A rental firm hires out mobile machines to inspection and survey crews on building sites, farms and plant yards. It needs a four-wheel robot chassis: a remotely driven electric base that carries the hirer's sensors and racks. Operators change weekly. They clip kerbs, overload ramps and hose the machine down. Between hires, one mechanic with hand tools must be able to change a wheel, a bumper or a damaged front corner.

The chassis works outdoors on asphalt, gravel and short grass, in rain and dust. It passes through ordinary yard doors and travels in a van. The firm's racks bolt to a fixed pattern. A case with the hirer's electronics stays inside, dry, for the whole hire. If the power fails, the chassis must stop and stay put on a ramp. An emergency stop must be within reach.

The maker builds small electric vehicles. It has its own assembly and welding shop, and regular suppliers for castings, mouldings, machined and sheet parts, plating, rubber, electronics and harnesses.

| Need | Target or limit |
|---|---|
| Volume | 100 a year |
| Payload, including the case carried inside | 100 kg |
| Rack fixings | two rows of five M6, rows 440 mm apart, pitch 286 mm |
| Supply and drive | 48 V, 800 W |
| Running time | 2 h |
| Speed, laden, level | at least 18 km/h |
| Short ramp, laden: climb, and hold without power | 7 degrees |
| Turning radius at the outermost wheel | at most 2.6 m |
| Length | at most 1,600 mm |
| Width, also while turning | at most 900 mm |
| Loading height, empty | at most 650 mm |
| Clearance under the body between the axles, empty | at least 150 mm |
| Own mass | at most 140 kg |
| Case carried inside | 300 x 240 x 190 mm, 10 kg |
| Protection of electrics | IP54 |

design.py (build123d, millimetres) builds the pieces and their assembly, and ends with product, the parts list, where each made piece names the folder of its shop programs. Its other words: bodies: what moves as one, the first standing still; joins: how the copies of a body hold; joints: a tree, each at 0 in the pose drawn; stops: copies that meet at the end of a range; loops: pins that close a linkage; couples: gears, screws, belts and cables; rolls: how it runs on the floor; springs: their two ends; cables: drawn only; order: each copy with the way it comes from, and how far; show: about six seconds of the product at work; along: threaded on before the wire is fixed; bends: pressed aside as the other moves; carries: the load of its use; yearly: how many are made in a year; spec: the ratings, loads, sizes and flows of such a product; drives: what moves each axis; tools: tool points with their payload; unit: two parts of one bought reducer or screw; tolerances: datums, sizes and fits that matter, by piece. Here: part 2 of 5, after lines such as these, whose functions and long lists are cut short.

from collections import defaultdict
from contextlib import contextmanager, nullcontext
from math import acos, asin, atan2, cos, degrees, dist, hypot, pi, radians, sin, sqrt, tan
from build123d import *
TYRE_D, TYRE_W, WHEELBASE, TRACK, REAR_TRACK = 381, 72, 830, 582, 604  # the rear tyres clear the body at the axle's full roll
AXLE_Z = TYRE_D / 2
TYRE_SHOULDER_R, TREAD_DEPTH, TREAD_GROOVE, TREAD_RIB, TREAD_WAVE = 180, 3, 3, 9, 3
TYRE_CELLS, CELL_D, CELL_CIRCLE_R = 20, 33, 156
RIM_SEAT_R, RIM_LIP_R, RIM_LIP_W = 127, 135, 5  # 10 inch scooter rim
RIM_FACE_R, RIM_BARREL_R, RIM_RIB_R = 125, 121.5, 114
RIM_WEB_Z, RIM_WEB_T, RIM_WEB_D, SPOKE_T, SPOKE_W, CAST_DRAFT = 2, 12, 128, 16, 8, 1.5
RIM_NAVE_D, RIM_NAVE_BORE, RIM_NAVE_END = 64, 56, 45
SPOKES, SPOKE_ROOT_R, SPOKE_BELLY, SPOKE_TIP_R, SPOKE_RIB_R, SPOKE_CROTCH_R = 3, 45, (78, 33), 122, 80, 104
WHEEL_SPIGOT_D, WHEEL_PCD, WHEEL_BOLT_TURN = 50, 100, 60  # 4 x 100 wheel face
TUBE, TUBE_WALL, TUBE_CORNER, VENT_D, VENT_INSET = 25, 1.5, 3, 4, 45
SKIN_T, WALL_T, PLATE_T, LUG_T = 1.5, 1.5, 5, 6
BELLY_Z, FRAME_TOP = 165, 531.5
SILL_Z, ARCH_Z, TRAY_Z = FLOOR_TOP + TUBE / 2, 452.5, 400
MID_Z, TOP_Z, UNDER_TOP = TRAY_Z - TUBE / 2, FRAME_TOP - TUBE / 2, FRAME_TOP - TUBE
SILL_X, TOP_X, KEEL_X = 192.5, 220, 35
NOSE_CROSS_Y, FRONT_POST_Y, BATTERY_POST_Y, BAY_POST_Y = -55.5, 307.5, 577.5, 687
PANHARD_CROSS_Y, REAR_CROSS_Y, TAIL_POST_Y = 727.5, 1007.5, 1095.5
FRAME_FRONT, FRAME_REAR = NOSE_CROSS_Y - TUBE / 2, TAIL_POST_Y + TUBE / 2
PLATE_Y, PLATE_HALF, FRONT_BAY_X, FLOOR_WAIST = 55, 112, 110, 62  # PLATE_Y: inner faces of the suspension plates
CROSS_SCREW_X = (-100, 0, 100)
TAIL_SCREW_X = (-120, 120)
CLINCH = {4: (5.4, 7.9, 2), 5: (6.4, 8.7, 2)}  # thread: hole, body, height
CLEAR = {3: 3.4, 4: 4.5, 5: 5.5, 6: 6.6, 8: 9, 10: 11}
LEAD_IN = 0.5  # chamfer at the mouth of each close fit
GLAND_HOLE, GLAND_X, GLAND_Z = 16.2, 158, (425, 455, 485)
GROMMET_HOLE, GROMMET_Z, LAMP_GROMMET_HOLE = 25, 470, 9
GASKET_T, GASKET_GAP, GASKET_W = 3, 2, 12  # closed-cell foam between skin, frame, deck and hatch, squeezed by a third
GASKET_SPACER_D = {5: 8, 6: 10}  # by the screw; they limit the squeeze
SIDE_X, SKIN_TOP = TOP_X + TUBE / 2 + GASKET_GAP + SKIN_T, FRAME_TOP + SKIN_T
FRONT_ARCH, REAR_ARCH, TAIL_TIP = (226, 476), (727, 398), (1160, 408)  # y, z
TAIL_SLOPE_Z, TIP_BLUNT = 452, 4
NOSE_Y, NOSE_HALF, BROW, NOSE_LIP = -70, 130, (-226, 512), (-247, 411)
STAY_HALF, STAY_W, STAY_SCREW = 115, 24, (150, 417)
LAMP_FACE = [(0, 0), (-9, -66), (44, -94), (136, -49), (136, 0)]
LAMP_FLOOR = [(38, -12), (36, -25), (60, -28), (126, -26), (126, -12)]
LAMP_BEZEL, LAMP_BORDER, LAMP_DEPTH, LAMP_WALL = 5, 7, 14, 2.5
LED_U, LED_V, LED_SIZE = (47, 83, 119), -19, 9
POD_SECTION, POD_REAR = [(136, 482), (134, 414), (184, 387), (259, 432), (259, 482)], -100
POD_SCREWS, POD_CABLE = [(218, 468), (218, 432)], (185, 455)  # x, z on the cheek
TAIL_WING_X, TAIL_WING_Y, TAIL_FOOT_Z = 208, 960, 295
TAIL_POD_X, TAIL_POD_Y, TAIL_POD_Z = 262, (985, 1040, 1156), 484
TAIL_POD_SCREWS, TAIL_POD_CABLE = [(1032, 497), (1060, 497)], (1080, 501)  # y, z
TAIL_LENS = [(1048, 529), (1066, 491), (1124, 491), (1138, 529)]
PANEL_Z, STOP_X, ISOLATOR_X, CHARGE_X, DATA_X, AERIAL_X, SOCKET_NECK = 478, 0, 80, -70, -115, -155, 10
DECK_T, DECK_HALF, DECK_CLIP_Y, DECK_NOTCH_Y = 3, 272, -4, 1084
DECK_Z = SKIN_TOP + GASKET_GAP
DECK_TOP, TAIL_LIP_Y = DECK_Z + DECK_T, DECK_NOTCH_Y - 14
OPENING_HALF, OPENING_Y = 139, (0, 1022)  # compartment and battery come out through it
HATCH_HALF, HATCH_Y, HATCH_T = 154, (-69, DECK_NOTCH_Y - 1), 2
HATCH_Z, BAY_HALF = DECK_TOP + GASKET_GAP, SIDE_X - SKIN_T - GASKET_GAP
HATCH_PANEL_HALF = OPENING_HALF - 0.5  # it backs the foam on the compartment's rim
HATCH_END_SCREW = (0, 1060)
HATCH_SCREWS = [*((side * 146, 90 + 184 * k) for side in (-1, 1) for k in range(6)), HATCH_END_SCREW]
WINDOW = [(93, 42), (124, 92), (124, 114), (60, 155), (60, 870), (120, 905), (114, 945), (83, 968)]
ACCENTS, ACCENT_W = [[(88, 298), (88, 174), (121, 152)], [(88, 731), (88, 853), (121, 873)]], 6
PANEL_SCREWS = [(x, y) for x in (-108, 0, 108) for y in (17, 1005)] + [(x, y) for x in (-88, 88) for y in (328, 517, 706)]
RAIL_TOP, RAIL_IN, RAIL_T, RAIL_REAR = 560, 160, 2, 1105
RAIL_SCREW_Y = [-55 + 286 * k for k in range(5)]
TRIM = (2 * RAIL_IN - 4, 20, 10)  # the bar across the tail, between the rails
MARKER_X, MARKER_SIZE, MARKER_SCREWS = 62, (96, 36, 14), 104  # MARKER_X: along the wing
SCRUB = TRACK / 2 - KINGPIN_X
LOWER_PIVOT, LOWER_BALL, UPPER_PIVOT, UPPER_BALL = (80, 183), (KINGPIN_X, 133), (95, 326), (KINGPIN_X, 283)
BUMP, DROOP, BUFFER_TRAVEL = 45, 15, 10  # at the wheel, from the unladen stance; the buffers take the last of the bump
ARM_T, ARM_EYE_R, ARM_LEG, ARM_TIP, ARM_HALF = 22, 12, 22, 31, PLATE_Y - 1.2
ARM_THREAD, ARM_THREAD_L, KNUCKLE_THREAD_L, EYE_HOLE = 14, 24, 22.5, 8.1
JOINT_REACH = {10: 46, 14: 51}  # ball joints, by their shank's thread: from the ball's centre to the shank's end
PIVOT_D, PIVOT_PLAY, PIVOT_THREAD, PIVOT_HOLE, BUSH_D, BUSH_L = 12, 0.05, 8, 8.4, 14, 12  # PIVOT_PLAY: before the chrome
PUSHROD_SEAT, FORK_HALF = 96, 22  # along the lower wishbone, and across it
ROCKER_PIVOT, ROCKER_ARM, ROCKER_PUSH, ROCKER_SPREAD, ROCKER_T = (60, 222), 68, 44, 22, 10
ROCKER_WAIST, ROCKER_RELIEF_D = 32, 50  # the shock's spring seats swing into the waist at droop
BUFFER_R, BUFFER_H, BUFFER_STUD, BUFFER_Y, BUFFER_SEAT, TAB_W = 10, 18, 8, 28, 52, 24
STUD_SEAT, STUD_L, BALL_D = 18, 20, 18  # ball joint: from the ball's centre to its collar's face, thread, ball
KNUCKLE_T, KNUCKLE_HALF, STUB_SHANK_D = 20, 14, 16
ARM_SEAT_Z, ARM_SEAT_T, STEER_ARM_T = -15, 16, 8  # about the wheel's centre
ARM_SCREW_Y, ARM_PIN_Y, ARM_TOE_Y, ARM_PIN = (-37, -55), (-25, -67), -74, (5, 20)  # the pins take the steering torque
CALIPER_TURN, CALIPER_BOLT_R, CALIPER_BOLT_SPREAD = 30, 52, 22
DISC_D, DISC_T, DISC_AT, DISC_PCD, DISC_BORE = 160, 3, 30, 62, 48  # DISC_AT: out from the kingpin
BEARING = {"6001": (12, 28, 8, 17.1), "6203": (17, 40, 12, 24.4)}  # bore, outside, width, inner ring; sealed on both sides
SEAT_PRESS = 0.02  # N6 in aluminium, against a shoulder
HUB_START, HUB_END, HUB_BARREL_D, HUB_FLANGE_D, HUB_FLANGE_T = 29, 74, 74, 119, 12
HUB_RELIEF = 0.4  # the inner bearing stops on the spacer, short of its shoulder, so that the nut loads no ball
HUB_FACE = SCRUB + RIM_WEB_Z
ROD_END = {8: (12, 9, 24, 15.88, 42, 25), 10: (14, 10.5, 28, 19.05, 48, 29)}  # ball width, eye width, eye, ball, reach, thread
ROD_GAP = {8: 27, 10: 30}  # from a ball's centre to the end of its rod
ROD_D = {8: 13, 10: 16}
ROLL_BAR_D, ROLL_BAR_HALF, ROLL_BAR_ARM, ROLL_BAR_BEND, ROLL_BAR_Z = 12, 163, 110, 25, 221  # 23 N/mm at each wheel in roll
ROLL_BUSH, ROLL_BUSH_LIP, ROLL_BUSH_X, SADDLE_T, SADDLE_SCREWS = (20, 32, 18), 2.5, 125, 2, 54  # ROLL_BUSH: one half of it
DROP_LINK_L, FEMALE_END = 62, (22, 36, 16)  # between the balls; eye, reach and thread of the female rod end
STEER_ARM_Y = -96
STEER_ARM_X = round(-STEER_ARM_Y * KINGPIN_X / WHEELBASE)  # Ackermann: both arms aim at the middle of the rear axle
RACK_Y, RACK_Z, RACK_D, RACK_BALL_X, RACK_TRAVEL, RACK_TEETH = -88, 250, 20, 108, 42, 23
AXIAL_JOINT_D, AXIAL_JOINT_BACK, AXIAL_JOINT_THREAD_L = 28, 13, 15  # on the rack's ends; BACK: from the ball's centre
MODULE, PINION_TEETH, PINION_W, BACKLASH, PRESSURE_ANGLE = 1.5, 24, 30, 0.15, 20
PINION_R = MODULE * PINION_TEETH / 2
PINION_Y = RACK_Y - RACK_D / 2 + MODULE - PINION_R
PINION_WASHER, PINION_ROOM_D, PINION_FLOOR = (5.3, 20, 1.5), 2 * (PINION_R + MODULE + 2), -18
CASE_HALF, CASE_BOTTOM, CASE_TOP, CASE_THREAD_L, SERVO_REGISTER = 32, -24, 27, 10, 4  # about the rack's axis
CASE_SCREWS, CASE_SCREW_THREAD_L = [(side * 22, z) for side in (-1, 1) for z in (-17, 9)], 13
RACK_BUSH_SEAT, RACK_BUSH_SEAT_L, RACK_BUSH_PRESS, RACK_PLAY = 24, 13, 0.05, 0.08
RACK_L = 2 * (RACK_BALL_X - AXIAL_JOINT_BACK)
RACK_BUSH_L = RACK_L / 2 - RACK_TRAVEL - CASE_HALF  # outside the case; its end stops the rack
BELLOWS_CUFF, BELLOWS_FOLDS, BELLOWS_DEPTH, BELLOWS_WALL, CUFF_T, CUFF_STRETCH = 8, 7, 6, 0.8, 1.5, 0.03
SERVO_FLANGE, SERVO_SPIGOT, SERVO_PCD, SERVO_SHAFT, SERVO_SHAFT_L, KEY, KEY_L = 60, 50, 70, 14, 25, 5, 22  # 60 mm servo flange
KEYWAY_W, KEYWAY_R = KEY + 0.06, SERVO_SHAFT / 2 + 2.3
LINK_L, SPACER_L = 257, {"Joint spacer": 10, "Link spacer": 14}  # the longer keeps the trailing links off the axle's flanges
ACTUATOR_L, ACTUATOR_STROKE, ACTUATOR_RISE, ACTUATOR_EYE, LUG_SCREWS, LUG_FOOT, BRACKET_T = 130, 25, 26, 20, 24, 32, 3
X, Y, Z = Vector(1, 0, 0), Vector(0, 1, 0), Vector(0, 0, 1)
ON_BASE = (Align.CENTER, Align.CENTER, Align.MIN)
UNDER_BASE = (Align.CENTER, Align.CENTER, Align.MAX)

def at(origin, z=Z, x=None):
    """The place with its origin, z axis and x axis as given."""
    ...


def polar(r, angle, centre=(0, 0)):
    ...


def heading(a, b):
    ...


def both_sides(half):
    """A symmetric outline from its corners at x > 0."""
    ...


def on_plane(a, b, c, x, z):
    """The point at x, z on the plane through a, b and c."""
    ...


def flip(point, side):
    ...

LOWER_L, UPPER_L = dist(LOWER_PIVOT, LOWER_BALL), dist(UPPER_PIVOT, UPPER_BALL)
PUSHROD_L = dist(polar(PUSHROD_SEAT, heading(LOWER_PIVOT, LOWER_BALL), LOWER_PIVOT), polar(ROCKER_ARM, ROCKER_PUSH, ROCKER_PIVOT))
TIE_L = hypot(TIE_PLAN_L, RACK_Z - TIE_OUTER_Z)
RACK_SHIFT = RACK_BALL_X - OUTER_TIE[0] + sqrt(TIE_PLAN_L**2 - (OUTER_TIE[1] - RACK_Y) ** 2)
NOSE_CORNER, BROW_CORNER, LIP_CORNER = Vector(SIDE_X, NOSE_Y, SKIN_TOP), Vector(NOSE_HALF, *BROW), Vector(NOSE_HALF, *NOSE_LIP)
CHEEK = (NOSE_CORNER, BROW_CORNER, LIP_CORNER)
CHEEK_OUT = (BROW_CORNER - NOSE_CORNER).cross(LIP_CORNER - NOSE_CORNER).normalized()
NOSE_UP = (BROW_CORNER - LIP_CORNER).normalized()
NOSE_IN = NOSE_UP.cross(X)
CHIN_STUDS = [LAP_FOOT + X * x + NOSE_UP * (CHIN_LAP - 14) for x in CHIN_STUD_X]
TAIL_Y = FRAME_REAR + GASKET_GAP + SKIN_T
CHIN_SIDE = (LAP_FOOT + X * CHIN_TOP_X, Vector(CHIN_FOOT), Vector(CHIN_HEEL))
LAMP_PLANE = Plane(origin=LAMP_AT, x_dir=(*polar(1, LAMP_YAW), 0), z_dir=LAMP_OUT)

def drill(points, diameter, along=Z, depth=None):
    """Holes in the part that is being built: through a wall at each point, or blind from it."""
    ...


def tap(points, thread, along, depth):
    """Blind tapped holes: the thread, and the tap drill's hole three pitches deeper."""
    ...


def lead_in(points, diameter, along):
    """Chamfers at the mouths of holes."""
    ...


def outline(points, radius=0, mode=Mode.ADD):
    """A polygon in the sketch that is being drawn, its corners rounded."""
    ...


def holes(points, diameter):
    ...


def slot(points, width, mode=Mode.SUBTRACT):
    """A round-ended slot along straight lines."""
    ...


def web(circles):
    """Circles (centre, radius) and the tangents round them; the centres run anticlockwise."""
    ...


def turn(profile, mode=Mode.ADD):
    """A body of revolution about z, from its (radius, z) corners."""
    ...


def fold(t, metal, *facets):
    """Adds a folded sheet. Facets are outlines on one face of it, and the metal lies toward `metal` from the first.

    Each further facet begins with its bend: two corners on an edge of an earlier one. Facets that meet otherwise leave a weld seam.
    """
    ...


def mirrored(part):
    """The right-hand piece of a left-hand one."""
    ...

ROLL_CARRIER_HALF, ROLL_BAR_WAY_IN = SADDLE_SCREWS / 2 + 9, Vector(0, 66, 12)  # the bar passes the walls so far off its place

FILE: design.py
def make_nose_stay():
    """Props the nose's lip against the front plate."""
    (screw_x, screw_z), plate_y, seat = STAY_SCREW, -PLATE_Y - PLATE_T, CHIN_STUDS[1] + NOSE_IN * SKIN_T
    front = [seat + X * STAY_HALF + NOSE_UP * k * STAY_W / 2 for k in (-1, 1)]
    heel, toe = [[Vector(x, plate_y - BRACKET_T, screw_z + k * STAY_W / 2) for k in (-1, 1)] for x in (STAY_HALF, screw_x + 10)]
    with BuildPart() as stay:
        fold(BRACKET_T, Y, [*front, *(flip(p, -1) for p in front[::-1])], *[[flip(p, s) for p in (*a, *b[::-1])] for a, b in ((front, heel), (heel, toe)) for s in (-1, 1)])
        drill(CHIN_STUDS, 6, NOSE_IN)
        drill([(x, plate_y, z) for x, z in both_sides([STAY_SCREW])], CLINCH[5][0], Y)
    return stay.part


def make_tail_ledge():
    """The wedge across the tail, between the side panels' tips."""
    x, apex, low = SIDE_X - SKIN_T - 0.5, (TAIL_TIP[0] + 2, TAIL_TIP[1] - 2), REAR_ARCH[1] + 1
    top, foot = [(TAIL_Y + SKIN_T * abs(sin(radians(heading(apex, (TAIL_Y, z))))), z) for z in (TAIL_SLOPE_Z - 1, low)]
    with BuildPart() as ledge:
        fold(SKIN_T, -Z, *[[(-x, *apex), (x, *apex), (x, *edge), (-x, *edge)] for edge in (top, foot)])
    return ledge.part


def make_tail():
    y, lip, wing, ledge = TAIL_Y, TOP_X - TUBE / 2 - 0.5, TAIL_WING_X, TRAY_Z - 4
    wall = both_sides([(wing, TAIL_FOOT_Z), (wing, ledge - 14), (wing - 6, ledge - 14), (wing - 6, ledge), (BAY_HALF, ledge),
                       (BAY_HALF, FRAME_TOP - 3), (lip, FRAME_TOP - 3), (lip, SKIN_TOP)])
    with BuildPart() as tail:
        fold(SKIN_T, -Y, [(u, y, z) for u, z in wall],
             [(lip, y, SKIN_TOP), (-lip, y, SKIN_TOP), (-lip, TAIL_LIP_Y, SKIN_TOP), (lip, TAIL_LIP_Y, SKIN_TOP)],
             *[[(s * wing, y, TAIL_FOOT_Z), (s * wing, y, ledge - 14), (s * wing, y - 32, ledge - 14), (s * wing, y - 32, ledge), (s * wing, TAIL_WING_Y, ledge), (s * wing, TAIL_WING_Y + 15, TAIL_FOOT_Z)] for s in (-1, 1)])
        drill([(u, TAIL_POST_Y, SKIN_TOP) for u in CROSS_SCREW_X], 6, -Z, SKIN_T)
        drill([(u, y, MID_Z) for u in TAIL_SCREW_X], 6, Y)
        for u, d in ((STOP_X, 22.3), (ISOLATOR_X, 22.3), (CHARGE_X, GLAND_HOLE), (DATA_X, GLAND_HOLE), (AERIAL_X, 6.5)):
            drill([(u, y, PANEL_Z)], d, Y)
    return tail.part


def make_tail_trim():
    with BuildPart() as trim:
        Box(*TRIM, align=ON_BASE)
        drill([(x, 0, 0) for x in CROSS_SCREW_X], CLEAR[5])
    return trim.part


def make_deck_gasket():
    """Stuck under the deck; it lies on the lips of nose, sides and tail."""
    edge = SIDE_X - 2 * SKIN_T
    with BuildPart() as gasket:
        with BuildSketch():
            outline(both_sides([(edge, FRAME_FRONT), (edge, RAIL_REAR), (RAIL_IN, RAIL_REAR), (RAIL_IN, DECK_NOTCH_Y)]))
            outline(both_sides([(TOP_X - TUBE / 2, y) for y in (FRAME_FRONT + TUBE, TAIL_LIP_Y)]), mode=Mode.SUBTRACT)
            holes(both_sides([(TOP_X, y) for y in RAIL_SCREW_Y]), GASKET_SPACER_D[6])
            holes([(x, NOSE_CROSS_Y) for x in CROSS_SCREW_X if x], 12)
            holes([(0, NOSE_CROSS_Y)], GASKET_SPACER_D[5])
        extrude(amount=GASKET_T)
    return gasket.part


def make_deck():
    with BuildPart() as deck:
        with BuildSketch():
            outline(both_sides([(SIDE_X, NOSE_Y), (DECK_HALF, DECK_CLIP_Y), (DECK_HALF, RAIL_REAR), (RAIL_IN, RAIL_REAR), (RAIL_IN, DECK_NOTCH_Y)]), 1.5)
            outline(both_sides([(OPENING_HALF, y) for y in OPENING_Y]), 8, Mode.SUBTRACT)
            holes(both_sides([(TOP_X, y) for y in RAIL_SCREW_Y]), 7)
            holes(HATCH_SCREWS, CLINCH[4][0])
            holes([(x, NOSE_CROSS_Y) for x in CROSS_SCREW_X if x], 12)  # over the nose's screws
            holes([(0, NOSE_CROSS_Y)], 6)
        extrude(amount=DECK_T)
    return deck.part


def make_hatch_gasket():
    with BuildPart() as gasket:
        with BuildSketch():
            band = HATCH_HALF - OPENING_HALF
            outline(both_sides([(HATCH_HALF, OPENING_Y[0] - band), (HATCH_HALF, OPENING_Y[1] + band)]), 4)
            outline(both_sides([(band, OPENING_Y[1] + 2), (band, HATCH_END_SCREW[1] + band)]), 4)  # a tongue round the last screw
            outline(both_sides([(OPENING_HALF, y) for y in OPENING_Y]), 8, Mode.SUBTRACT)
            holes(HATCH_SCREWS, GASKET_SPACER_D[5])
        extrude(amount=GASKET_T)
    return gasket.part


def make_hatch():
    with BuildPart() as hatch:
        with BuildSketch():
            outline(both_sides([(HATCH_HALF, y) for y in HATCH_Y]), 4)
            outline(both_sides(WINDOW), 6, Mode.SUBTRACT)
            for s in (-1, 1):
                for accent in ACCENTS:
                    slot([(s * x, y) for x, y in accent], ACCENT_W)
            holes(HATCH_SCREWS + PANEL_SCREWS, 5)
            holes([(0, NOSE_CROSS_Y)], 6)
        extrude(amount=HATCH_T)
    return hatch.part


def make_hatch_panel():
    with BuildPart() as panel:
        with BuildSketch():
            outline(both_sides([(HATCH_PANEL_HALF, OPENING_Y[0] + 3), (HATCH_PANEL_HALF, OPENING_Y[1] - 3)]), 8)
            holes(PANEL_SCREWS, CLINCH[4][0])
        extrude(amount=HATCH_T)
    return panel.part


def make_left_rail():
    top = [(RAIL_IN, NOSE_Y), (SIDE_X, NOSE_Y), (SIDE_X, RAIL_REAR), (RAIL_IN, RAIL_REAR)]
    high, low = [[(*p, z) for p in top] for z in (RAIL_TOP, DECK_TOP)]
    eaves = [(DECK_HALF, y, DECK_TOP + RAIL_T) for y in (DECK_CLIP_Y, RAIL_REAR)]
    with BuildPart() as rail:
        fold(RAIL_T, -Z, high, [high[0], high[3], low[3], low[0]], [high[1], high[2], eaves[1], eaves[0]],
             [high[0], high[1], low[1], low[0]], [high[2], high[3], low[3], low[2]])
        drill([(TOP_X, y, RAIL_TOP) for y in RAIL_SCREW_Y], CLEAR[6], -Z, RAIL_T)
    return rail.part


def make_right_rail():
    return mirrored(make_left_rail())


RAIL_CORNER_L, RAIL_CORNER_WAY = dist((SIDE_X, NOSE_Y), (DECK_HALF, DECK_CLIP_Y)), Vector(DECK_HALF - SIDE_X, DECK_CLIP_Y - NOSE_Y).normalized()


def make_rail_corner():
    """The gusset that is welded into the rail's clipped front corner."""
    with BuildPart() as gusset:
        with BuildSketch():
            outline([(1.7, 0), (RAIL_CORNER_L - 8, 0), (RAIL_CORNER_L - 8, 1.9), (1.7, RAIL_TOP - DECK_TOP - RAIL_T - 0.6)])
        extrude(amount=RAIL_T / 2, both=True)
    return gusset.part


# ---------------------------------------------------------------- lamps
def inset(points, amount):
    """The corners of an anticlockwise polygon, moved in."""
    moved = []
    for a, b, c in zip(points[-1:] + points, points, points[1:] + points[:1]):
        turn_by = (heading(b, c) - heading(a, b)) % 360
        moved.append(polar(amount / cos(radians(turn_by / 2)), heading(a, b) + 90 + turn_by / 2, b))
    return moved


def funnel(mouth, floor, front, back):
    """The ruled room between a lamp's mouth and its floor, in the lamp's own plane."""
    return Solid.make_loft([Wire.make_polygon([(*p, -w) for p in points]) for points, w in ((mouth, front), (floor, back))], ruled=True)


def lamp_cup(play=0):
    return funnel(inset(LAMP_FACE, LAMP_BORDER - LAMP_WALL - play), inset(LAMP_FLOOR, -2 * LAMP_WALL - play), LAMP_BEZEL, LAMP_DEPTH + LAMP_WALL + play)


def make_left_lamp_housing():
    with BuildPart() as housing:
        with BuildSketch() as face:
            outline(LAMP_FACE)
            fillet(face.vertices().sort_by(Axis.Y)[0], 22)
            fillet(face.vertices().filter_by(lambda v: v.Y > -70), 4)
        extrude(amount=-LAMP_BEZEL)
        add(lamp_cup())
        add(funnel(inset(LAMP_FACE, LAMP_BORDER), LAMP_FLOOR, 0, LAMP_DEPTH), mode=Mode.SUBTRACT)
        for root, tip in (((LED_U[0] + LED_U[1]) / 2, (42, -72)), ((LED_U[1] + LED_U[2]) / 2, (68, -68))):  # ribs between the LEDs
            add(Solid.make_loft([Wire.make_polygon([(u - w, v, low), (u + w, v, low), (u + 0.6, v, high), (u - 0.6, v, high)]) for u, v, w, low, high in
                                 ((root + 2, -10, 4, -LAMP_DEPTH - 1, -7), (root, -28, 4, -LAMP_DEPTH - 1, -6), (*tip, 1, -5.5, -2))], ruled=True))
        with BuildSketch(Plane.XY.offset(-LAMP_DEPTH + 1)):
            with Locations(*[(u, LED_V) for u in LED_U]):
                RectangleRounded(LED_SIZE + 1, LED_SIZE + 1, 1)
        extrude(amount=-LAMP_WALL - 1, mode=Mode.SUBTRACT)
    return housing.part


def make_right_lamp_housing():
    return mirrored(make_left_lamp_housing())


def make_led_strip():
    with BuildPart() as strip:
        Box(LED_U[2] - LED_U[0] + 14, 14, 1.6, align=UNDER_BASE)
        with BuildSketch():
            with GridLocations(LED_U[1] - LED_U[0], 0, len(LED_U), 1):
                RectangleRounded(LED_SIZE, LED_SIZE, 1.5)
        extrude(amount=LAMP_WALL + 2)
    return strip.part


def pod_body(wall):
    """The pod's outer shape, less a wall on all sides but the cheek's."""
    chin_out = (CHIN_SIDE[1] - CHIN_SIDE[0]).cross(CHIN_SIDE[2] - CHIN_SIDE[0]).normalized()
    with BuildPart(mode=Mode.PRIVATE) as chin:
        with Locations((200, -200, NOSE_LIP[1] + wall)):
            Box(200, 300, 60, align=UNDER_BASE)
        split(bisect_by=Plane(origin=CHIN_SIDE[0] + chin_out * (0.6 + wall), z_dir=chin_out), keep=Keep.BOTTOM)
    with BuildPart(mode=Mode.PRIVATE) as body:
        with BuildSketch(Plane.XZ.offset(wall - POD_REAR)):
            outline(inset(POD_SECTION, wall))
        extrude(amount=200)
        split(bisect_by=LAMP_PLANE.offset(-LAMP_BEZEL - wall), keep=Keep.BOTTOM)
        split(bisect_by=Plane(origin=NOSE_CORNER, z_dir=CHEEK_OUT))
        add(chin.part, mode=Mode.SUBTRACT)
    return body.part

def make_left_lamp_pod():
    screws = [on_plane(*CHEEK, *p) for p in POD_SCREWS]
    with BuildPart() as pod:
        add(pod_body(0))
        add(pod_body(LAMP_WALL), mode=Mode.SUBTRACT)
        with Locations(*[at(p, CHEEK_OUT) for p in screws]):
            Cylinder(5, 90, align=ON_BASE)  # screw bosses
        add(pod_body(0), mode=Mode.INTERSECT)
        with BuildSketch(LAMP_PLANE):
            outline(inset(LAMP_FACE, LAMP_BORDER - LAMP_WALL - 0.2))
        extrude(amount=-LAMP_BEZEL - LAMP_WALL, mode=Mode.SUBTRACT)
        with Locations(LAMP_PLANE):
            add(lamp_cup(0.2), mode=Mode.SUBTRACT)
        drill(screws, 3.3, CHEEK_OUT, 14)
    return pod.part


def make_right_lamp_pod():
    return mirrored(make_left_lamp_pod())


def make_left_tail_pod():
    nose, shoulder, end = TAIL_POD_Y
    with BuildPart() as pod:
        with BuildSketch(Plane.YZ.offset(SIDE_X)):
            outline([(nose, DECK_Z), (nose + 45, TAIL_POD_Z), (end - 22, TAIL_POD_Z), (end, DECK_Z)])
        extrude(amount=TAIL_POD_X - SIDE_X)
        split(bisect_by=Plane(origin=(SIDE_X + 2, nose, 0), z_dir=(nose - shoulder, TAIL_POD_X - SIDE_X - 2, 0)))
        with BuildSketch(Plane.YZ.offset(TAIL_POD_X)):
            outline(inset(TAIL_LENS, -0.3))
        extrude(amount=-2, mode=Mode.SUBTRACT)
        with BuildSketch(Plane.YZ.offset(TAIL_POD_X)):
            outline(inset(TAIL_LENS, 3))
        extrude(amount=-10, mode=Mode.SUBTRACT)
        drill([(SIDE_X, *p) for p in TAIL_POD_SCREWS], 3.3, X, 13)
        drill([(SIDE_X, *TAIL_POD_CABLE)], 8, X, 17)
        drill([(SIDE_X, *TAIL_POD_CABLE)], LAMP_GROMMET_HOLE + 5, X, 2)
    return pod.part


def make_right_tail_pod():
    return mirrored(make_left_tail_pod())


def make_tail_lens():
    with BuildPart() as lens:
        with BuildSketch():
            outline(TAIL_LENS, 1)
        extrude(amount=1, both=True)
    return lens.part


def make_tail_led():
    with BuildPart() as module:
        Box(40, 12, 2, align=ON_BASE)
        with GridLocations(13, 0, 3, 1):
            Cylinder(3, 5, align=ON_BASE)
    return module.part


def make_bumper_lamp():
    length, height, depth = MARKER_SIZE
    with BuildPart() as lamp:
        with BuildSketch():
            RectangleRounded(length - 2, height, 9)
        extrude(amount=depth - 3)
        fillet(lamp.edges().group_by(Axis.Z)[-1], 2)
        with BuildSketch():
            SlotCenterToCenter(MARKER_SCREWS, 11)
            holes(both_sides([(MARKER_SCREWS / 2, 0)]), CLEAR[4])
        extrude(amount=3)
        with BuildSketch(Plane.XY.offset(depth - 3)):  # two oval lenses
            with GridLocations(length / 2 - 4, 0, 2, 1):
                SlotOverall(40, 24)
                SlotOverall(28, 12, mode=Mode.SUBTRACT)
                SlotOverall(22, 6)
        extrude(amount=3)
    return lamp.part


# ================================================================ wheels, bought with their tyres on: z outward from the middle of the tread
def make_tyre():
    """Airless: a ring of cells through the sidewalls, a wavy middle rib and two rows of curved blocks."""
    r, w, lip = AXLE_Z, TYRE_W / 2, TYRE_W / 2 - RIM_LIP_W
    wave = 2 * pi * (r - 2 * TREAD_DEPTH) / TYRE_CELLS

    def carcass(sunk, side):
        with BuildSketch(Plane.XZ, mode=Mode.PRIVATE) as section:
            with BuildLine():
                bead = [(TYRE_SHOULDER_R - sunk, side), (RIM_LIP_R, side), (RIM_LIP_R, lip), (RIM_SEAT_R, lip)]
                Polyline(*bead, *((u, -v) for u, v in reversed(bead)))
                Line((r - sunk, -TREAD_RIB), (r - sunk, TREAD_RIB))
                for s in (-1, 1):
                    TangentArc((r - sunk, s * TREAD_RIB), (TYRE_SHOULDER_R - sunk, s * side), tangent=(0, s))
            make_face()
        return Solid.revolve(Plane.XZ * section.sketch_local.face(), 360, Axis.Z)

    def weave(u):
        """How far the rib lies off the middle, at u along the tread."""
        return TREAD_WAVE * max(-1, min(1, 8 * abs((u / wave) % 1 - 0.5) - 2))

    knots = [wave * k / 8 for k in (-5, -3, -1, 1, 3, 5)]
    with BuildSketch(mode=Mode.PRIVATE) as pattern:
        ribs = [-wave / 2 - 2, *knots[1:-1], wave / 2 + 2]
        outline([(u, weave(u) - TREAD_RIB / 2) for u in ribs] + [(u, weave(u) + TREAD_RIB / 2) for u in reversed(ribs)])
        for s in (-1, 1):
            for a in (-wave / 2, 0):
                start, end = a + TREAD_GROOVE / 2, a + wave / 2 - TREAD_GROOVE / 2
                inner = [(u, weave(u) + s * (TREAD_RIB / 2 + TREAD_GROOVE)) for u in (start, *(k for k in knots if start < k < end), end)]
                outline(inner + [(end + 7, s * 19), (end + 10, s * (w + 1)), (start + 10, s * (w + 1)), (start + 7, s * 19)])
    blocks = [Solid.extrude(Plane.YZ.offset(TYRE_SHOULDER_R - 9) * face, X * 24) for face in pattern.sketch_local.faces()]
    with BuildPart() as tyre:
        with PolarLocations(0, TYRE_CELLS):
            add(blocks)
        add(carcass(0, w - 0.5), mode=Mode.INTERSECT)
        add(carcass(TREAD_DEPTH, w))
        with BuildSketch():
            with PolarLocations(CELL_CIRCLE_R, TYRE_CELLS):
                Circle(CELL_D / 2)
            with PolarLocations(CELL_CIRCLE_R + 13, TYRE_CELLS, 180 / TYRE_CELLS):
                RegularPolygon(7, 3, rotation=180)
            with PolarLocations(CELL_CIRCLE_R - 14, TYRE_CELLS, 180 / TYRE_CELLS):
                RegularPolygon(5.5, 3)
        extrude(amount=w, both=True, mode=Mode.SUBTRACT)
    return tyre.part


WHEEL_BOLTS = [polar(WHEEL_PCD / 2, WHEEL_BOLT_TURN + 90 * k) for k in range(4)]
RIM_EDGE, RIM_WEB_TOP = TYRE_W / 2, RIM_WEB_Z + RIM_WEB_T
WHEEL_BOLT_SEAT, WHEEL_SPOT_D = RIM_WEB_TOP - 1.5, 24
RIM_OUTSIDE = [(RIM_LIP_R, RIM_EDGE), (RIM_LIP_R, RIM_EDGE - RIM_LIP_W), (RIM_SEAT_R, RIM_EDGE - RIM_LIP_W), (RIM_SEAT_R, RIM_LIP_W - RIM_EDGE), (RIM_LIP_R, RIM_LIP_W - RIM_EDGE), (RIM_LIP_R, -RIM_EDGE)]
RIM_BARREL = [(RIM_BARREL_R + 1, -RIM_EDGE), (RIM_BARREL_R, RIM_WEB_Z - 3), (RIM_RIB_R, RIM_WEB_Z), (RIM_RIB_R + 0.5, RIM_WEB_TOP - 2), (RIM_BARREL_R, RIM_WEB_TOP + 1),
              (RIM_BARREL_R + 0.5, RIM_EDGE - 8), (RIM_FACE_R, RIM_EDGE)]
RIM_NAVE = [(RIM_WEB_D / 2, RIM_WEB_Z), (RIM_WEB_D / 2 - 0.5, RIM_WEB_TOP), (RIM_NAVE_D / 2 + 0.8, RIM_WEB_TOP), (RIM_NAVE_D / 2, RIM_NAVE_END)]
RIM_BORE = [(RIM_NAVE_BORE / 2, RIM_NAVE_END), (RIM_NAVE_BORE / 2, HUB_END - SCRUB + 2), (WHEEL_SPIGOT_D / 2, HUB_END - SCRUB + 2), (WHEEL_SPIGOT_D / 2, RIM_WEB_Z + 0.6), (WHEEL_SPIGOT_D / 2 + 0.6, RIM_WEB_Z)]


def spokes():
    """Three pointed loops, each with a short rib in its tip, drafted from their flat backs."""

    def arcs(grow, z):
        foot, tip = polar(SPOKE_ROOT_R, 180 / SPOKES + grow * 1.6 - 1), (SPOKE_TIP_R + grow * 1.3, 9 + grow * 0.7)
        return [Edge.make_three_point_arc(*[(x, s * y, z) for x, y in (foot, (SPOKE_BELLY[0], SPOKE_BELLY[1] + grow), tip)]) for s in (-1, 1)]

    def loop(thin, z):
        outer, inner = arcs(-thin, z), arcs(thin - SPOKE_W, z)
        ends = [(outer[0] @ 1, outer[1] @ 1), (inner[0] @ 1, inner[1] @ 1), *((a @ 0, b @ 0) for a, b in zip(outer, inner))]
        return Wire([*outer, *inner, *(Edge.make_line(*pair) for pair in ends)])

    def rib(thin, z):
        half = [(SPOKE_RIB_R + thin, 2.5), (SPOKE_CROTCH_R + thin, 3.5), (SPOKE_CROTCH_R + thin, 15), (SPOKE_TIP_R - 4, 6)]
        return Wire.make_polygon([(x, s * (w - thin), z) for s in (1, -1) for x, w in half[::s]])

    thin = SPOKE_T * tan(radians(CAST_DRAFT))
    solids = [Solid.make_loft([section(0, RIM_WEB_Z), section(thin, RIM_WEB_Z + SPOKE_T)], ruled=True) for section in (loop, rib)]
    return [solid.rotate(Axis.Z, 360 * k / SPOKES) for k in range(SPOKES) for solid in solids]


def make_rim():
    with BuildPart() as rim:
        turn(RIM_OUTSIDE + RIM_BARREL)
        turn(RIM_NAVE + RIM_BORE)
        add(spokes())
        drill([(*p, RIM_WEB_Z) for p in WHEEL_BOLTS], CLEAR[10], Z, RIM_WEB_T)
        drill([(*p, WHEEL_BOLT_SEAT) for p in WHEEL_BOLTS], WHEEL_SPOT_D, Z, SPOKE_T)
        with Locations((0, 0, RIM_EDGE)):
            Torus((RIM_FACE_R + RIM_LIP_R) / 2, 1, mode=Mode.SUBTRACT)  # the line round the lip
    return rim.part


# ================================================================ front suspension
def wishbone(length, edge, window):
    """A wishbone from plate: pivot along y at the origin, ball joint at x = length. edge and window are its corners at y > 0."""
    tip = length - ARM_TIP
    with BuildPart(mode=Mode.PRIVATE) as arm:
        with BuildSketch() as plan:
            half = [(-ARM_EYE_R, ARM_HALF - ARM_LEG), (-ARM_EYE_R, ARM_HALF), (ARM_EYE_R, ARM_HALF), *edge, (tip, 13)]
            inner = [*window, (ARM_EYE_R, ARM_HALF - ARM_LEG)]
            outline(half + [(x, -y) for x, y in reversed(half)] + [(x, -y) for x, y in reversed(inner)] + inner)
            fillet(plan.vertices().filter_by(lambda v: any(dist((v.X, abs(v.Y)), p) < 0.1 for p in [*edge, *inner])), 5.5)
        extrude(amount=ARM_T / 2, both=True)
        drill([(0, -ARM_HALF, 0)], BUSH_D, Y, 2 * ARM_HALF)
        for s in (-1, 1):
            lead_in([(0, s * ARM_HALF, 0)], BUSH_D, -Y * s)
        tap([(tip, 0, 0)], ARM_THREAD, -X, ARM_THREAD_L)
    return arm.part


def make_lower_wishbone():
    ball_w = ROD_END[8][0]
    with BuildPart() as arm:
        add(wishbone(LOWER_L, [(PUSHROD_SEAT - 16, FORK_HALF), (PUSHROD_SEAT + 12, FORK_HALF)], [(PUSHROD_SEAT - 36, 11)]))
        with BuildSketch():  # the fork for the pushrod
            slot([(PUSHROD_SEAT - 45, 0), (PUSHROD_SEAT + 8, 0)], ball_w + 0.1, Mode.ADD)
        extrude(amount=ARM_T, both=True, mode=Mode.SUBTRACT)
        chamfer(arm.faces().sort_by(Axis.Z)[-1].edges(), LEAD_IN)
        drill([(PUSHROD_SEAT, -ARM_HALF, 0)], EYE_HOLE, Y, 2 * ARM_HALF)
    return arm.part


def make_upper_wishbone():
    with BuildPart() as arm:
        add(wishbone(UPPER_L, [(46, 35)], [(32, 16)]))
        with BuildSketch():
            for s in (-1, 1):
                slot([(54, s * 12), (76, s * 10)], 9, Mode.ADD)
        extrude(amount=ARM_T, both=True, mode=Mode.SUBTRACT)
    return arm.part


ROCKER_EYES = [polar(ROCKER_ARM, s * ROCKER_SPREAD / 2) for s in (-1, 1)]


def make_rocker_plate():
    _, outside, width, _ = BEARING["6001"]
    with BuildPart() as plate:
        with BuildSketch():
            web([((0, 0), outside / 2 + 5), *((eye, 12) for eye in ROCKER_EYES)])
            holes([(ROCKER_ARM / 2, s * (ROCKER_WAIST + ROCKER_RELIEF_D) / 2) for s in (-1, 1)], ROCKER_RELIEF_D)
            holes(ROCKER_EYES, EYE_HOLE)
            holes([(0, 0)], outside - 4)
        extrude(amount=ROCKER_T)
        drill([(0, 0, ROCKER_T)], outside - SEAT_PRESS, -Z, width)
        lead_in([(0, 0, ROCKER_T)], outside - SEAT_PRESS, -Z)
    return plate.part


def sleeve(outside, bore, length):
    with BuildPart() as tube:
        Cylinder(outside / 2, length, align=ON_BASE)
        Hole(bore / 2)
    return tube.part


ROCKER_OUT = ROD_END[8][0] / 2 + ROCKER_T  # the rocker's outer faces
ROCKER_INNER_SPACER = (16, PIVOT_D + 0.2, 2 * (ROCKER_OUT - BEARING["6001"][2]))
ROCKER_OUTER_SPACER = (16, PIVOT_D + 0.2, PLATE_Y - ROCKER_OUT - 0.2)
HUB_SPACER = (23, 17.2, HUB_END - HUB_START - 2 * BEARING["6203"][2])
JOINT_SPACER, LINK_SPACER = (15, 10.2, SPACER_L["Joint spacer"]), (18, 10.2, SPACER_L["Link spacer"])


def make_rocker_inner_spacer():
    return sleeve(*ROCKER_INNER_SPACER)


def make_rocker_outer_spacer():
    return sleeve(*ROCKER_OUTER_SPACER)


def make_hub_spacer():
    return sleeve(*HUB_SPACER)


def make_joint_spacer():
    return sleeve(*JOINT_SPACER)


def make_link_spacer():
    return sleeve(*LINK_SPACER)


def rod_length(between_balls, thread):
    return round(between_balls - 2 * ROD_GAP[thread])


def tapped_rod(diameter, length, thread):
    """A round bar along z, about its middle, tapped at both ends."""
    with BuildPart() as rod:
        Cylinder(diameter / 2, length)
        chamfer(rod.edges().filter_by(GeomType.CIRCLE), LEAD_IN)
        for s in (-1, 1):
            tap([(0, 0, s * length / 2)], thread, -Z * s, 2 * thread + 2)
    return rod.part


TIE_ROD_L = round(TIE_L - STUD_SEAT - ROD_GAP[10])


def make_pushrod():
    return tapped_rod(ROD_D[8], rod_length(PUSHROD_L, 8), 8)


def make_tie_rod():
    return tapped_rod(ROD_D[10], TIE_ROD_L, 10)


def make_axle_link():
    return tapped_rod(ROD_D[10], rod_length(LINK_L, 10), 10)


def make_pivot_shaft():
    """Clamped between the two suspension plates by a screw at each end."""
    return tapped_rod(PIVOT_D - PIVOT_PLAY, 2 * PLATE_Y, PIVOT_THREAD)


ROLL_BAR_TIP, ROLL_BAR_THREAD_L = ROD_END[8][0] / 2 - ROLL_BAR_ARM, 16


def make_anti_roll_bar():
    """Along x, its arms toward -y."""
    with BuildPart() as bar:
        with BuildLine() as path:
            FilletPolyline(*both_sides([(ROLL_BAR_HALF, ROLL_BAR_TIP), (ROLL_BAR_HALF, 0)]), radius=ROLL_BAR_BEND)
        with BuildSketch(Plane(origin=(ROLL_BAR_HALF, ROLL_BAR_TIP, 0), z_dir=Y)):
            Circle(ROLL_BAR_D / 2)
        sweep(path=path.wire())
        tap(both_sides([(ROLL_BAR_HALF, ROLL_BAR_TIP)]), 8, Y, ROLL_BAR_THREAD_L)
    return bar.part


def make_roll_bar_bush():
    """One half, under the bar's axis; its lips lie on either side of the saddle."""
    width, length, height = ROLL_BUSH
    with BuildPart() as half:
        Box(width, length, height, align=UNDER_BASE)
        with GridLocations(width + ROLL_BUSH_LIP, 0, 2, 1):
            Box(ROLL_BUSH_LIP, length + 2 * ROLL_BUSH_LIP, height, align=UNDER_BASE)
        Cylinder(ROLL_BAR_D / 2 + 0.05, 2 * width, rotation=(0, 90, 0), mode=Mode.SUBTRACT)
    return half.part


def make_roll_bar_saddle():
    width, length, height = ROLL_BUSH
    with BuildPart() as saddle:
        with BuildSketch(Plane.YZ):
            Rectangle(2 * ROLL_CARRIER_HALF - 2, SADDLE_T, align=(Align.CENTER, Align.MIN))
            Rectangle(length + 2 * SADDLE_T, 2 * height + SADDLE_T, align=(Align.CENTER, Align.MIN))
            Rectangle(length, 2 * height, align=(Align.CENTER, Align.MIN), mode=Mode.SUBTRACT)
        extrude(amount=width / 2, both=True)
        fillet(saddle.edges().filter_by(Axis.X).group_by(Axis.Z)[-1], 2 * SADDLE_T)
        drill([(0, s * SADDLE_SCREWS / 2, 0) for s in (-1, 1)], CLEAR[6])
    return saddle.part


KNUCKLE_FOOT, KNUCKLE_HEAD = LOWER_BALL[1] + STUD_SEAT - AXLE_Z, UPPER_BALL[1] - STUD_SEAT - AXLE_Z
CALIPER_BOLTS = [polar(CALIPER_BOLT_R, CALIPER_TURN + s * CALIPER_BOLT_SPREAD) for s in (-1, 1)]


def make_knuckle():
    """Left and right alike: x to the rear, y up the kingpin, z along the stub axle."""
    h, low, high, toe = KNUCKLE_HALF, *CALIPER_BOLTS, ARM_TOE_Y
    with BuildPart() as knuckle:
        with BuildSketch() as plan:
            outline([(-h, KNUCKLE_FOOT), (h, KNUCKLE_FOOT), (h + 4, -16), (low[0] + 11, low[1] - 10), (low[0] + 11, low[1] + 6), (high[0] + 7, high[1] + 11), (h, high[1] + 11),
                     (h, KNUCKLE_HEAD), (-h, KNUCKLE_HEAD), (-h, ARM_SEAT_Z), (toe, ARM_SEAT_Z), (toe, ARM_SEAT_Z - ARM_SEAT_T), (-h - 8, ARM_SEAT_Z - ARM_SEAT_T)])
            fillet(plan.vertices().filter_by(lambda v: KNUCKLE_FOOT + 1 < v.Y < KNUCKLE_HEAD - 1 and v.X > toe + 1), 4.5)
            holes([(0, 0)], STUB_SHANK_D)
            holes(CALIPER_BOLTS, CLEAR[8])
        extrude(amount=KNUCKLE_T / 2, both=True)
        tap([(0, KNUCKLE_FOOT, 0)], 10, Y, KNUCKLE_THREAD_L)
        tap([(0, KNUCKLE_HEAD, 0)], 10, -Y, KNUCKLE_THREAD_L)
        drill([(u, ARM_SEAT_Z, 0) for u in ARM_SCREW_Y], 8, -Y, ARM_SEAT_T + 8)
        drill([(u, ARM_SEAT_Z, 0) for u in ARM_PIN_Y], ARM_PIN[0], -Y, ARM_SEAT_T + 8)
        for s in (-1, 1):
            lead_in([(0, 0, s * KNUCKLE_T / 2)], STUB_SHANK_D, -Z * s)
    return knuckle.part


def make_steering_arm():
    with BuildPart() as arm:
        with BuildSketch():
            outline([(-12, ARM_PIN_Y[0] + 6), (-12, ARM_TOE_Y), (STEER_ARM_X - 12, STEER_ARM_Y - 12), (STEER_ARM_X + 12, STEER_ARM_Y - 12), (STEER_ARM_X + 12, STEER_ARM_Y + 10),
                     (STEER_ARM_X - 2, STEER_ARM_Y + 14), (12, ARM_PIN_Y[1] + 5), (12, ARM_PIN_Y[0] + 6)], 4)
            holes([(0, y) for y in ARM_SCREW_Y], CLEAR[8])
            holes([(0, y) for y in ARM_PIN_Y], ARM_PIN[0])
            holes([(STEER_ARM_X, STEER_ARM_Y)], 10.2)
        extrude(amount=STEER_ARM_T / 2, both=True)
    return arm.part


STUB_THREAD, STUB_THREAD_L, STUB_COLLAR_D, STUB_JOURNAL_D = 12, 20, 24, BEARING["6203"][0] - 0.01  # g6: the inner rings stand still


def stub_end(root, way, seat_d, shoulder):
    """(radius, z) from a tip of the stub axle, over its thread and seat, to the collar."""
    tip, thread, seat = root + way * STUB_THREAD_L, STUB_THREAD / 2, seat_d / 2
    return [(thread - 1, tip), (thread, tip - way), (thread, root), (seat - 0.5, root), (seat, root - way * 0.5), (seat, shoulder), (STUB_COLLAR_D / 2, shoulder)]


STUB_INNER_END = stub_end(0.5 - KNUCKLE_T / 2, -1, STUB_SHANK_D - 0.03, KNUCKLE_T / 2)
STUB_OUTER_END = stub_end(HUB_END - 0.5, 1, STUB_JOURNAL_D, HUB_START)


def make_stub_axle():
    """z outward from the kingpin."""
    with BuildPart() as stub:
        turn([(0, STUB_INNER_END[0][1]), *STUB_INNER_END, *STUB_OUTER_END[::-1], (0, STUB_OUTER_END[0][1])])
    return stub.part


DISC_SCREWS, DISC_THREAD_L = [polar(DISC_PCD / 2, 60 * k) for k in range(6)], 11
HUB_SPIGOT_R, HUB_WAIST_R, DISC_SPIGOT_R = WHEEL_SPIGOT_D / 2 - 0.04, 17, DISC_BORE / 2 - 0.1


def hub_seat(end, way, relief=0):
    _, outside, width, _ = BEARING["6203"]
    r, shoulder = (outside - SEAT_PRESS) / 2, end + way * (width + relief)
    return [(r + LEAD_IN, end), (r, end + way * LEAD_IN), (r, shoulder), (HUB_WAIST_R, shoulder)]


HUB_INNER_SEAT, HUB_OUTER_SEAT = hub_seat(HUB_START, 1, HUB_RELIEF), hub_seat(HUB_END, -1)
HUB_INNER_SIDE = [(DISC_SPIGOT_R - 0.5, HUB_START), (DISC_SPIGOT_R, HUB_START + 0.5), (DISC_SPIGOT_R, DISC_AT + DISC_T), (HUB_BARREL_D / 2, DISC_AT + DISC_T),
                  (HUB_BARREL_D / 2, HUB_FACE - HUB_FLANGE_T), (HUB_FLANGE_D / 2, HUB_FACE - HUB_FLANGE_T)]
HUB_OUTER_SIDE = [(HUB_SPIGOT_R - 1, HUB_END), (HUB_SPIGOT_R, HUB_END - 1), (HUB_SPIGOT_R, HUB_FACE), (HUB_FLANGE_D / 2, HUB_FACE)]


def make_front_hub():
    with BuildPart() as hub:
        turn(HUB_INNER_SIDE + HUB_OUTER_SIDE[::-1] + HUB_OUTER_SEAT + HUB_INNER_SEAT[::-1])
        drill([(*p, HUB_FACE) for p in WHEEL_BOLTS], 10, -Z, HUB_FLANGE_T)
        tap([(*p, DISC_AT + DISC_T) for p in DISC_SCREWS], 5, Z, DISC_THREAD_L)
    return hub.part


def make_brake_disc():
    with BuildPart() as disc:
        with BuildSketch():
            Circle(DISC_D / 2)
            holes([(0, 0)], DISC_BORE)
            holes(DISC_SCREWS, CLEAR[5])
            holes([polar(48, 30 + 60 * k) for k in range(6)], 18)
            holes([polar(DISC_D / 2 - 7 - 6 * (k % 2), 20 * k) for k in range(18)], 5)
        extrude(amount=DISC_T)
    return disc.part


def make_caliper():
    """x radial through its middle, z outward from the kingpin."""
    with BuildPart() as caliper:
        with BuildSketch(Plane.XY.offset(KNUCKLE_T / 2)):
            outline([(40, -29), (72, -29), (72, 29), (40, 29)], 8)
            holes([polar(CALIPER_BOLT_R, s * CALIPER_BOLT_SPREAD) for s in (-1, 1)], 8)
        extrude(amount=12)
        with BuildSketch(Plane.XY.offset(KNUCKLE_T / 2 + 2)):
            outline([(59, -30), (88, -30), (97, -14), (97, 14), (88, 30), (59, 30)], 5)
        extrude(amount=32)
        with Locations((76, 0, KNUCKLE_T / 2 - 6)):
            Cylinder(12, 10, align=ON_BASE)  # piston housing
        with Locations((0, 0, DISC_AT - 0.3)):
            Cylinder(DISC_D / 2 + 2, DISC_T + 0.6, align=ON_BASE, mode=Mode.SUBTRACT)
    return caliper.part


def make_ball_joint_housing(thread):
    """Open toward +z, its threaded shank along -x."""
    with BuildPart() as housing:
        turn([(0, -13), (10, -13), (13, -10), (13, 2.5), (11.5, 4), (0, 4)])
        with BuildSketch():
            Polygon((-JOINT_REACH[thread], 0), (-10, 0), (-10, 4.5), (-18, thread / 2), (-JOINT_REACH[thread], thread / 2), align=None)
        revolve(axis=Axis.X)
        Sphere(BALL_D / 2 + 0.03, mode=Mode.SUBTRACT)
    return housing.part


def make_axial_joint_housing():
    """Open toward +z, its threaded shank along -z."""
    r, back, tip = AXIAL_JOINT_D / 2, -AXIAL_JOINT_BACK, -AXIAL_JOINT_BACK - AXIAL_JOINT_THREAD_L
    with BuildPart() as housing:
        turn([(0, tip), (4.4, tip), (5, tip + 0.6), (5, back), (r - 1, back), (r, back + 1), (r, 0), (11.5, 4), (0, 4)])
        Sphere(BALL_D / 2 + 0.03, mode=Mode.SUBTRACT)
    return housing.part


def make_ball_joint_stud():
    with BuildPart() as stud:
        Sphere(BALL_D / 2)
        Cylinder(4.3, STUD_SEAT, align=ON_BASE)
        with BuildSketch(Plane.XY.offset(STUD_SEAT)):
            RegularPolygon(7, 6, major_radius=False, rotation=30)
        extrude(amount=-5)
        with Locations((0, 0, STUD_SEAT)):
            Cylinder(5, STUD_L, align=ON_BASE)
    return stud.part


def rod_end_eye(thread):
    """Adds the eye of a rod end or shock, its bore along y."""
    _, width, eye, *_ = ROD_END[thread]
    Cylinder(eye / 2, width, rotation=(90, 0, 0))


def make_rod_end_body(thread):
    _, _, eye, ball, reach, length = ROD_END[thread]
    with BuildPart() as body:
        rod_end_eye(thread)
        turn([(0, -ball / 4 - eye / 4), (thread * 0.54, -ball / 4 - eye / 4), (thread / 2, length - reach), (thread / 2, 1 - reach), (thread / 2 - 1, -reach), (0, -reach)])
        Sphere(ball / 2 + 0.03, mode=Mode.SUBTRACT)
    return body.part


def make_female_rod_end_body(thread):
    (_, width, _, ball, *_), (eye, reach, length) = ROD_END[thread], FEMALE_END
    with BuildPart() as body:
        Cylinder(eye / 2, width, rotation=(90, 0, 0))
        turn([(0, -ball / 4 - eye / 4), (thread * 0.54, -ball / 4 - eye / 4), (thread * 0.78, length - reach + 3), (thread * 0.78, -reach), (0, -reach)])
        Sphere(ball / 2 + 0.03, mode=Mode.SUBTRACT)
        drill([(0, 0, -reach)], thread, Z, length + 1)
    return body.part


def make_rod_end_ball(thread):
    width, _, _, ball, *_ = ROD_END[thread]
    with BuildPart() as part:
        Sphere(ball / 2)
        Box(ball, width, ball, mode=Mode.INTERSECT)
        Cylinder(thread / 2, width, rotation=(90, 0, 0), mode=Mode.SUBTRACT)
    return part.part


# ---------------------------------------------------------------- coil-over shocks: z from the body's eye to the rod's
SPRING_SEAT, SEAT_T, SEAT_R, SPRING_D, PISTON_T = 27, 4, 21, 36, 6
FRONT_SPRING, REAR_SPRING = (6, 10), (5, 14.5)  # wire, coils


def shock_bore(length, squeeze, stretch, left):
    """The ends of the room in which the piston runs, and the top of the cylinder."""
    top = length - SPRING_SEAT - SEAT_T - squeeze - left
    return top - 4 - squeeze - stretch - PISTON_T, top - 4, top


def make_shock_body(length, squeeze, stretch, thread, left):
    low, high, top = shock_bore(length, squeeze, stretch, left)
    ball, seat = ROD_END[thread][3], SEAT_R
    with BuildPart() as body:
        rod_end_eye(thread)
        turn([(0, ball / 2), (4.4, ball / 2), (4.4, 19), (12, SPRING_SEAT - 3), (12, SPRING_SEAT), (seat, SPRING_SEAT), (seat, SPRING_SEAT + SEAT_T), (12, SPRING_SEAT + SEAT_T), (12, top), (5.05, top), (5.05, high), (9, high), (9, low), (0, low)])
        Sphere(ball / 2 + 0.03, mode=Mode.SUBTRACT)
    return body.part


def make_shock_rod(length, squeeze, stretch, thread, left):
    """About its own eye, which lies at z = length on the body."""
    piston = shock_bore(length, squeeze, stretch, left)[0] + squeeze - length
    ball, seat = ROD_END[thread][3], SEAT_R
    with BuildPart() as rod:
        rod_end_eye(thread)
        turn([(0, -ball / 2), (4.4, -ball / 2), (4.4, -19), (12, -SPRING_SEAT), (seat, -SPRING_SEAT), (seat, -SPRING_SEAT - SEAT_T), (5, -SPRING_SEAT - SEAT_T), (5, piston + PISTON_T), (8.95, piston + PISTON_T), (8.95, piston), (0, piston)])
        Sphere(ball / 2 + 0.03, mode=Mode.SUBTRACT)
    return rod.part


def make_shock_spring(length, wire, coils):
    """From z = 0 between its seats, ends ground flat; its progressive pitch is drawn even"""
    height = length - 2 * (SPRING_SEAT + SEAT_T)
    helix = Edge.make_helix((height - wire + 2) / coils, height - wire + 2, SPRING_D / 2, center=(0, 0, wire / 2 - 1))
    with BuildPart() as spring:
        with BuildSketch(Plane(origin=helix @ 0, z_dir=helix % 0)):
            Circle(wire / 2)
        sweep(path=helix, is_frenet=True)
        Box(2 * SPRING_D, 2 * SPRING_D, height, align=ON_BASE, mode=Mode.INTERSECT)
    return spring.part


def make_bump_rubber():
    """It grips a rear shock's 10 mm rod, under the spring seat; at full bump it is half as high."""
    with BuildPart() as rubber:
        turn([(4.8, 0), (12, 0), (12, -BUFFER_TRAVEL), (9, -2 * BUFFER_TRAVEL), (4.8, -2 * BUFFER_TRAVEL)])
    return rubber.part


def make_buffer():
    with BuildPart() as buffer:
        Cylinder(BUFFER_R, BUFFER_H, align=ON_BASE)
        fillet(buffer.edges().sort_by(Axis.Z)[-1], BUFFER_R - 0.01)
        Cylinder(3, BUFFER_STUD, align=UNDER_BASE)
    return buffer.part


def make_pivot_bush():
    bore = PIVOT_D / 2 + 0.02  # as pressed in
    with BuildPart() as bush:
        turn([(bore, 1), (10, 1), (10, 0), (BUSH_D / 2, 0), (BUSH_D / 2, 1.6 - BUSH_L), (BUSH_D / 2 - 0.2, 1 - BUSH_L), (bore, 1 - BUSH_L)])
    return bush.part


def make_spring_pin():
    d, length = ARM_PIN
    with BuildPart() as pin:
        turn([(d / 2 - 1, 0), (d / 2 - 0.5, 0), (d / 2, -1), (d / 2, 1 - length), (d / 2 - 0.5, -length), (d / 2 - 1, -length)])
        Box(d, 0.6, length, align=(Align.MIN, Align.CENTER, Align.MAX), mode=Mode.SUBTRACT)
    return pin.part


def make_bearing_inner(size):
    bore, _, width, ring = BEARING[size]
    return sleeve(ring, bore, width)


def make_bearing_outer(size):
    _, outside, width, ring = BEARING[size]
    with BuildPart() as outer:
        race = outside / 2 - (ring - BEARING[size][0]) / 2
        turn([(race, 0), (outside / 2, 0), (outside / 2, width), (race, width), (race, width - 0.3), (ring / 2 + 0.03, width - 0.3), (ring / 2 + 0.03, 0.3), (race, 0.3)])
    return outer.part

# ================================================================ steering gear: about the pinion's axis, z from the rack's
CASE_BACK, RACK_OFF = -PLATE_Y - PLATE_T - PINION_Y, RACK_Y - PINION_Y
SERVO_SCREWS = [polar(SERVO_PCD / 2, 45 + 90 * k) for k in range(4)]
TOOTH_PITCH = pi * MODULE


def make_steering_case():
    """Closed by the servo and the two bellows, and packed with grease."""
    with BuildPart() as case:
        with BuildSketch(Plane.XY.offset(CASE_BOTTOM)):
            outline(both_sides([(CASE_HALF, -CASE_HALF), (CASE_HALF, CASE_BACK)]), 3)
        extrude(amount=CASE_TOP - CASE_BOTTOM)
        drill([(0, 0, PINION_FLOOR)], PINION_ROOM_D, Z, CASE_TOP - PINION_FLOOR)
        drill([(0, 0, CASE_TOP)], SERVO_SPIGOT, -Z, SERVO_REGISTER)
        lead_in([(0, 0, CASE_TOP)], SERVO_SPIGOT, -Z)
        drill([(-CASE_HALF, RACK_OFF, 0)], RACK_BUSH_SEAT, X, 2 * CASE_HALF)
        for s in (-1, 1):
            lead_in([(s * CASE_HALF, RACK_OFF, 0)], RACK_BUSH_SEAT, -X * s)
        tap([(*p, CASE_TOP) for p in SERVO_SCREWS], 5, -Z, CASE_THREAD_L)
        tap([(x, CASE_BACK, z) for x, z in CASE_SCREWS], 6, -Y, CASE_SCREW_THREAD_L)
    return case.part


BUSH_SEAT_R, BUSH_SNOUT_R, BUSH_BORE_R = (RACK_BUSH_SEAT + RACK_BUSH_PRESS) / 2, AXIAL_JOINT_D / 2, (RACK_D + RACK_PLAY) / 2
RACK_BUSH_OUTSIDE = [(BUSH_SEAT_R - LEAD_IN, -RACK_BUSH_SEAT_L), (BUSH_SEAT_R, LEAD_IN - RACK_BUSH_SEAT_L), (BUSH_SEAT_R, 0), (BUSH_SNOUT_R, 0)]
RACK_BUSH_BORE = [(BUSH_BORE_R + LEAD_IN, -RACK_BUSH_SEAT_L), (BUSH_BORE_R, LEAD_IN - RACK_BUSH_SEAT_L)]


def make_rack_bush():
    """z outward from the case's face."""
    with BuildPart() as bush:
        turn([*RACK_BUSH_OUTSIDE, (BUSH_SNOUT_R, RACK_BUSH_L - LEAD_IN), (BUSH_SNOUT_R - LEAD_IN, RACK_BUSH_L), (BUSH_BORE_R + LEAD_IN, RACK_BUSH_L),
              (BUSH_BORE_R, RACK_BUSH_L - LEAD_IN), *RACK_BUSH_BORE[::-1]])
    return bush.part


RACK_GAPS = [(k - RACK_TEETH // 2) * TOOTH_PITCH for k in range(RACK_TEETH)]


def make_rack():
    """Along z, about its middle; the teeth face -y."""
    slope, line = tan(radians(PRESSURE_ANGLE)), MODULE - RACK_D / 2
    with BuildPart() as rack:
        add(tapped_rod(RACK_D, RACK_L, 10))
        with BuildSketch(Plane.ZY):
            for z in RACK_GAPS:
                outline([(z + u, y) for u, y in both_sides([(TOOTH_PITCH / 4 - v * slope, line + v) for v in (-MODULE - 0.2, 1.25 * MODULE)])])
        extrude(amount=RACK_D, both=True, mode=Mode.SUBTRACT)
    return rack.part


def bellows_length(s):
    """From the case to the ball joint on the rack's end, as the rack stands."""
    return RACK_BALL_X + s * RACK_SHIFT - CASE_HALF - 2


def make_bellows(length):
    r, half = AXIAL_JOINT_D / 2, (length / 2 - BELLOWS_CUFF) / BELLOWS_FOLDS
    wall = BELLOWS_WALL * hypot(half, BELLOWS_DEPTH) / half
    folds = [(r + 1 + k % 2 * BELLOWS_DEPTH, BELLOWS_CUFF + k * half) for k in range(1, 2 * BELLOWS_FOLDS)]

    def skin(cuff, out):
        return [(cuff, 0), (cuff, BELLOWS_CUFF), *((u + out, z) for u, z in folds), (cuff, length - BELLOWS_CUFF), (cuff, length)]

    with BuildPart() as bellows:
        turn(skin(r + CUFF_T, wall) + skin(r * (1 - CUFF_STRETCH), 0)[::-1])
    return bellows.part


def make_bellows_clamp():
    bore = AXIAL_JOINT_D + 2 * CUFF_T
    with BuildPart() as clamp:
        Cylinder(bore / 2 + 0.6, 5)
        with Locations((bore / 2 + 1.5, 0, 0)):
            Box(4, 6, 5)  # the ear that is pinched
        Cylinder(bore / 2, 5, mode=Mode.SUBTRACT)
    return clamp.part


def make_pinion():
    """A tooth on +x; the keyway on +x too."""
    base, tip, root = PINION_R * cos(radians(PRESSURE_ANGLE)), PINION_R + MODULE, PINION_R - 1.25 * MODULE

    def involute(r):
        angle = acos(base / max(r, base))
        return degrees(tan(angle) - angle)

    half = degrees((TOOTH_PITCH / 2 - BACKLASH) / 2 / PINION_R) + involute(PINION_R)
    flank = [(r, half - involute(r)) for r in (base, PINION_R, tip)]
    with BuildPart() as pinion:
        with BuildSketch():
            with BuildLine():
                for a in (360 * k / PINION_TEETH for k in range(PINION_TEETH)):
                    for s in (-1, 1):
                        ThreePointArc(*[polar(r, a + s * off) for r, off in flank])
                    Line(*[polar(tip, a + s * flank[2][1]) for s in (-1, 1)])
                    gap = (a + half, a + 360 / PINION_TEETH - half)
                    Polyline(polar(base, gap[0]), polar(root, gap[0] + 0.5), polar(root, gap[1] - 0.5), polar(base, gap[1]))
            make_face()
            holes([(0, 0)], SERVO_SHAFT)
            Rectangle(KEYWAY_R, KEYWAY_W, align=(Align.MIN, Align.CENTER), mode=Mode.SUBTRACT)  # DIN 6885 keyway, 5 D10
        extrude(amount=PINION_W)
        lead_in([(0, 0, PINION_W)], SERVO_SHAFT, -Z)
    return pinion.part


SERVO_SHOULDER, SERVO_L = -6, 200  # from the servo's flange
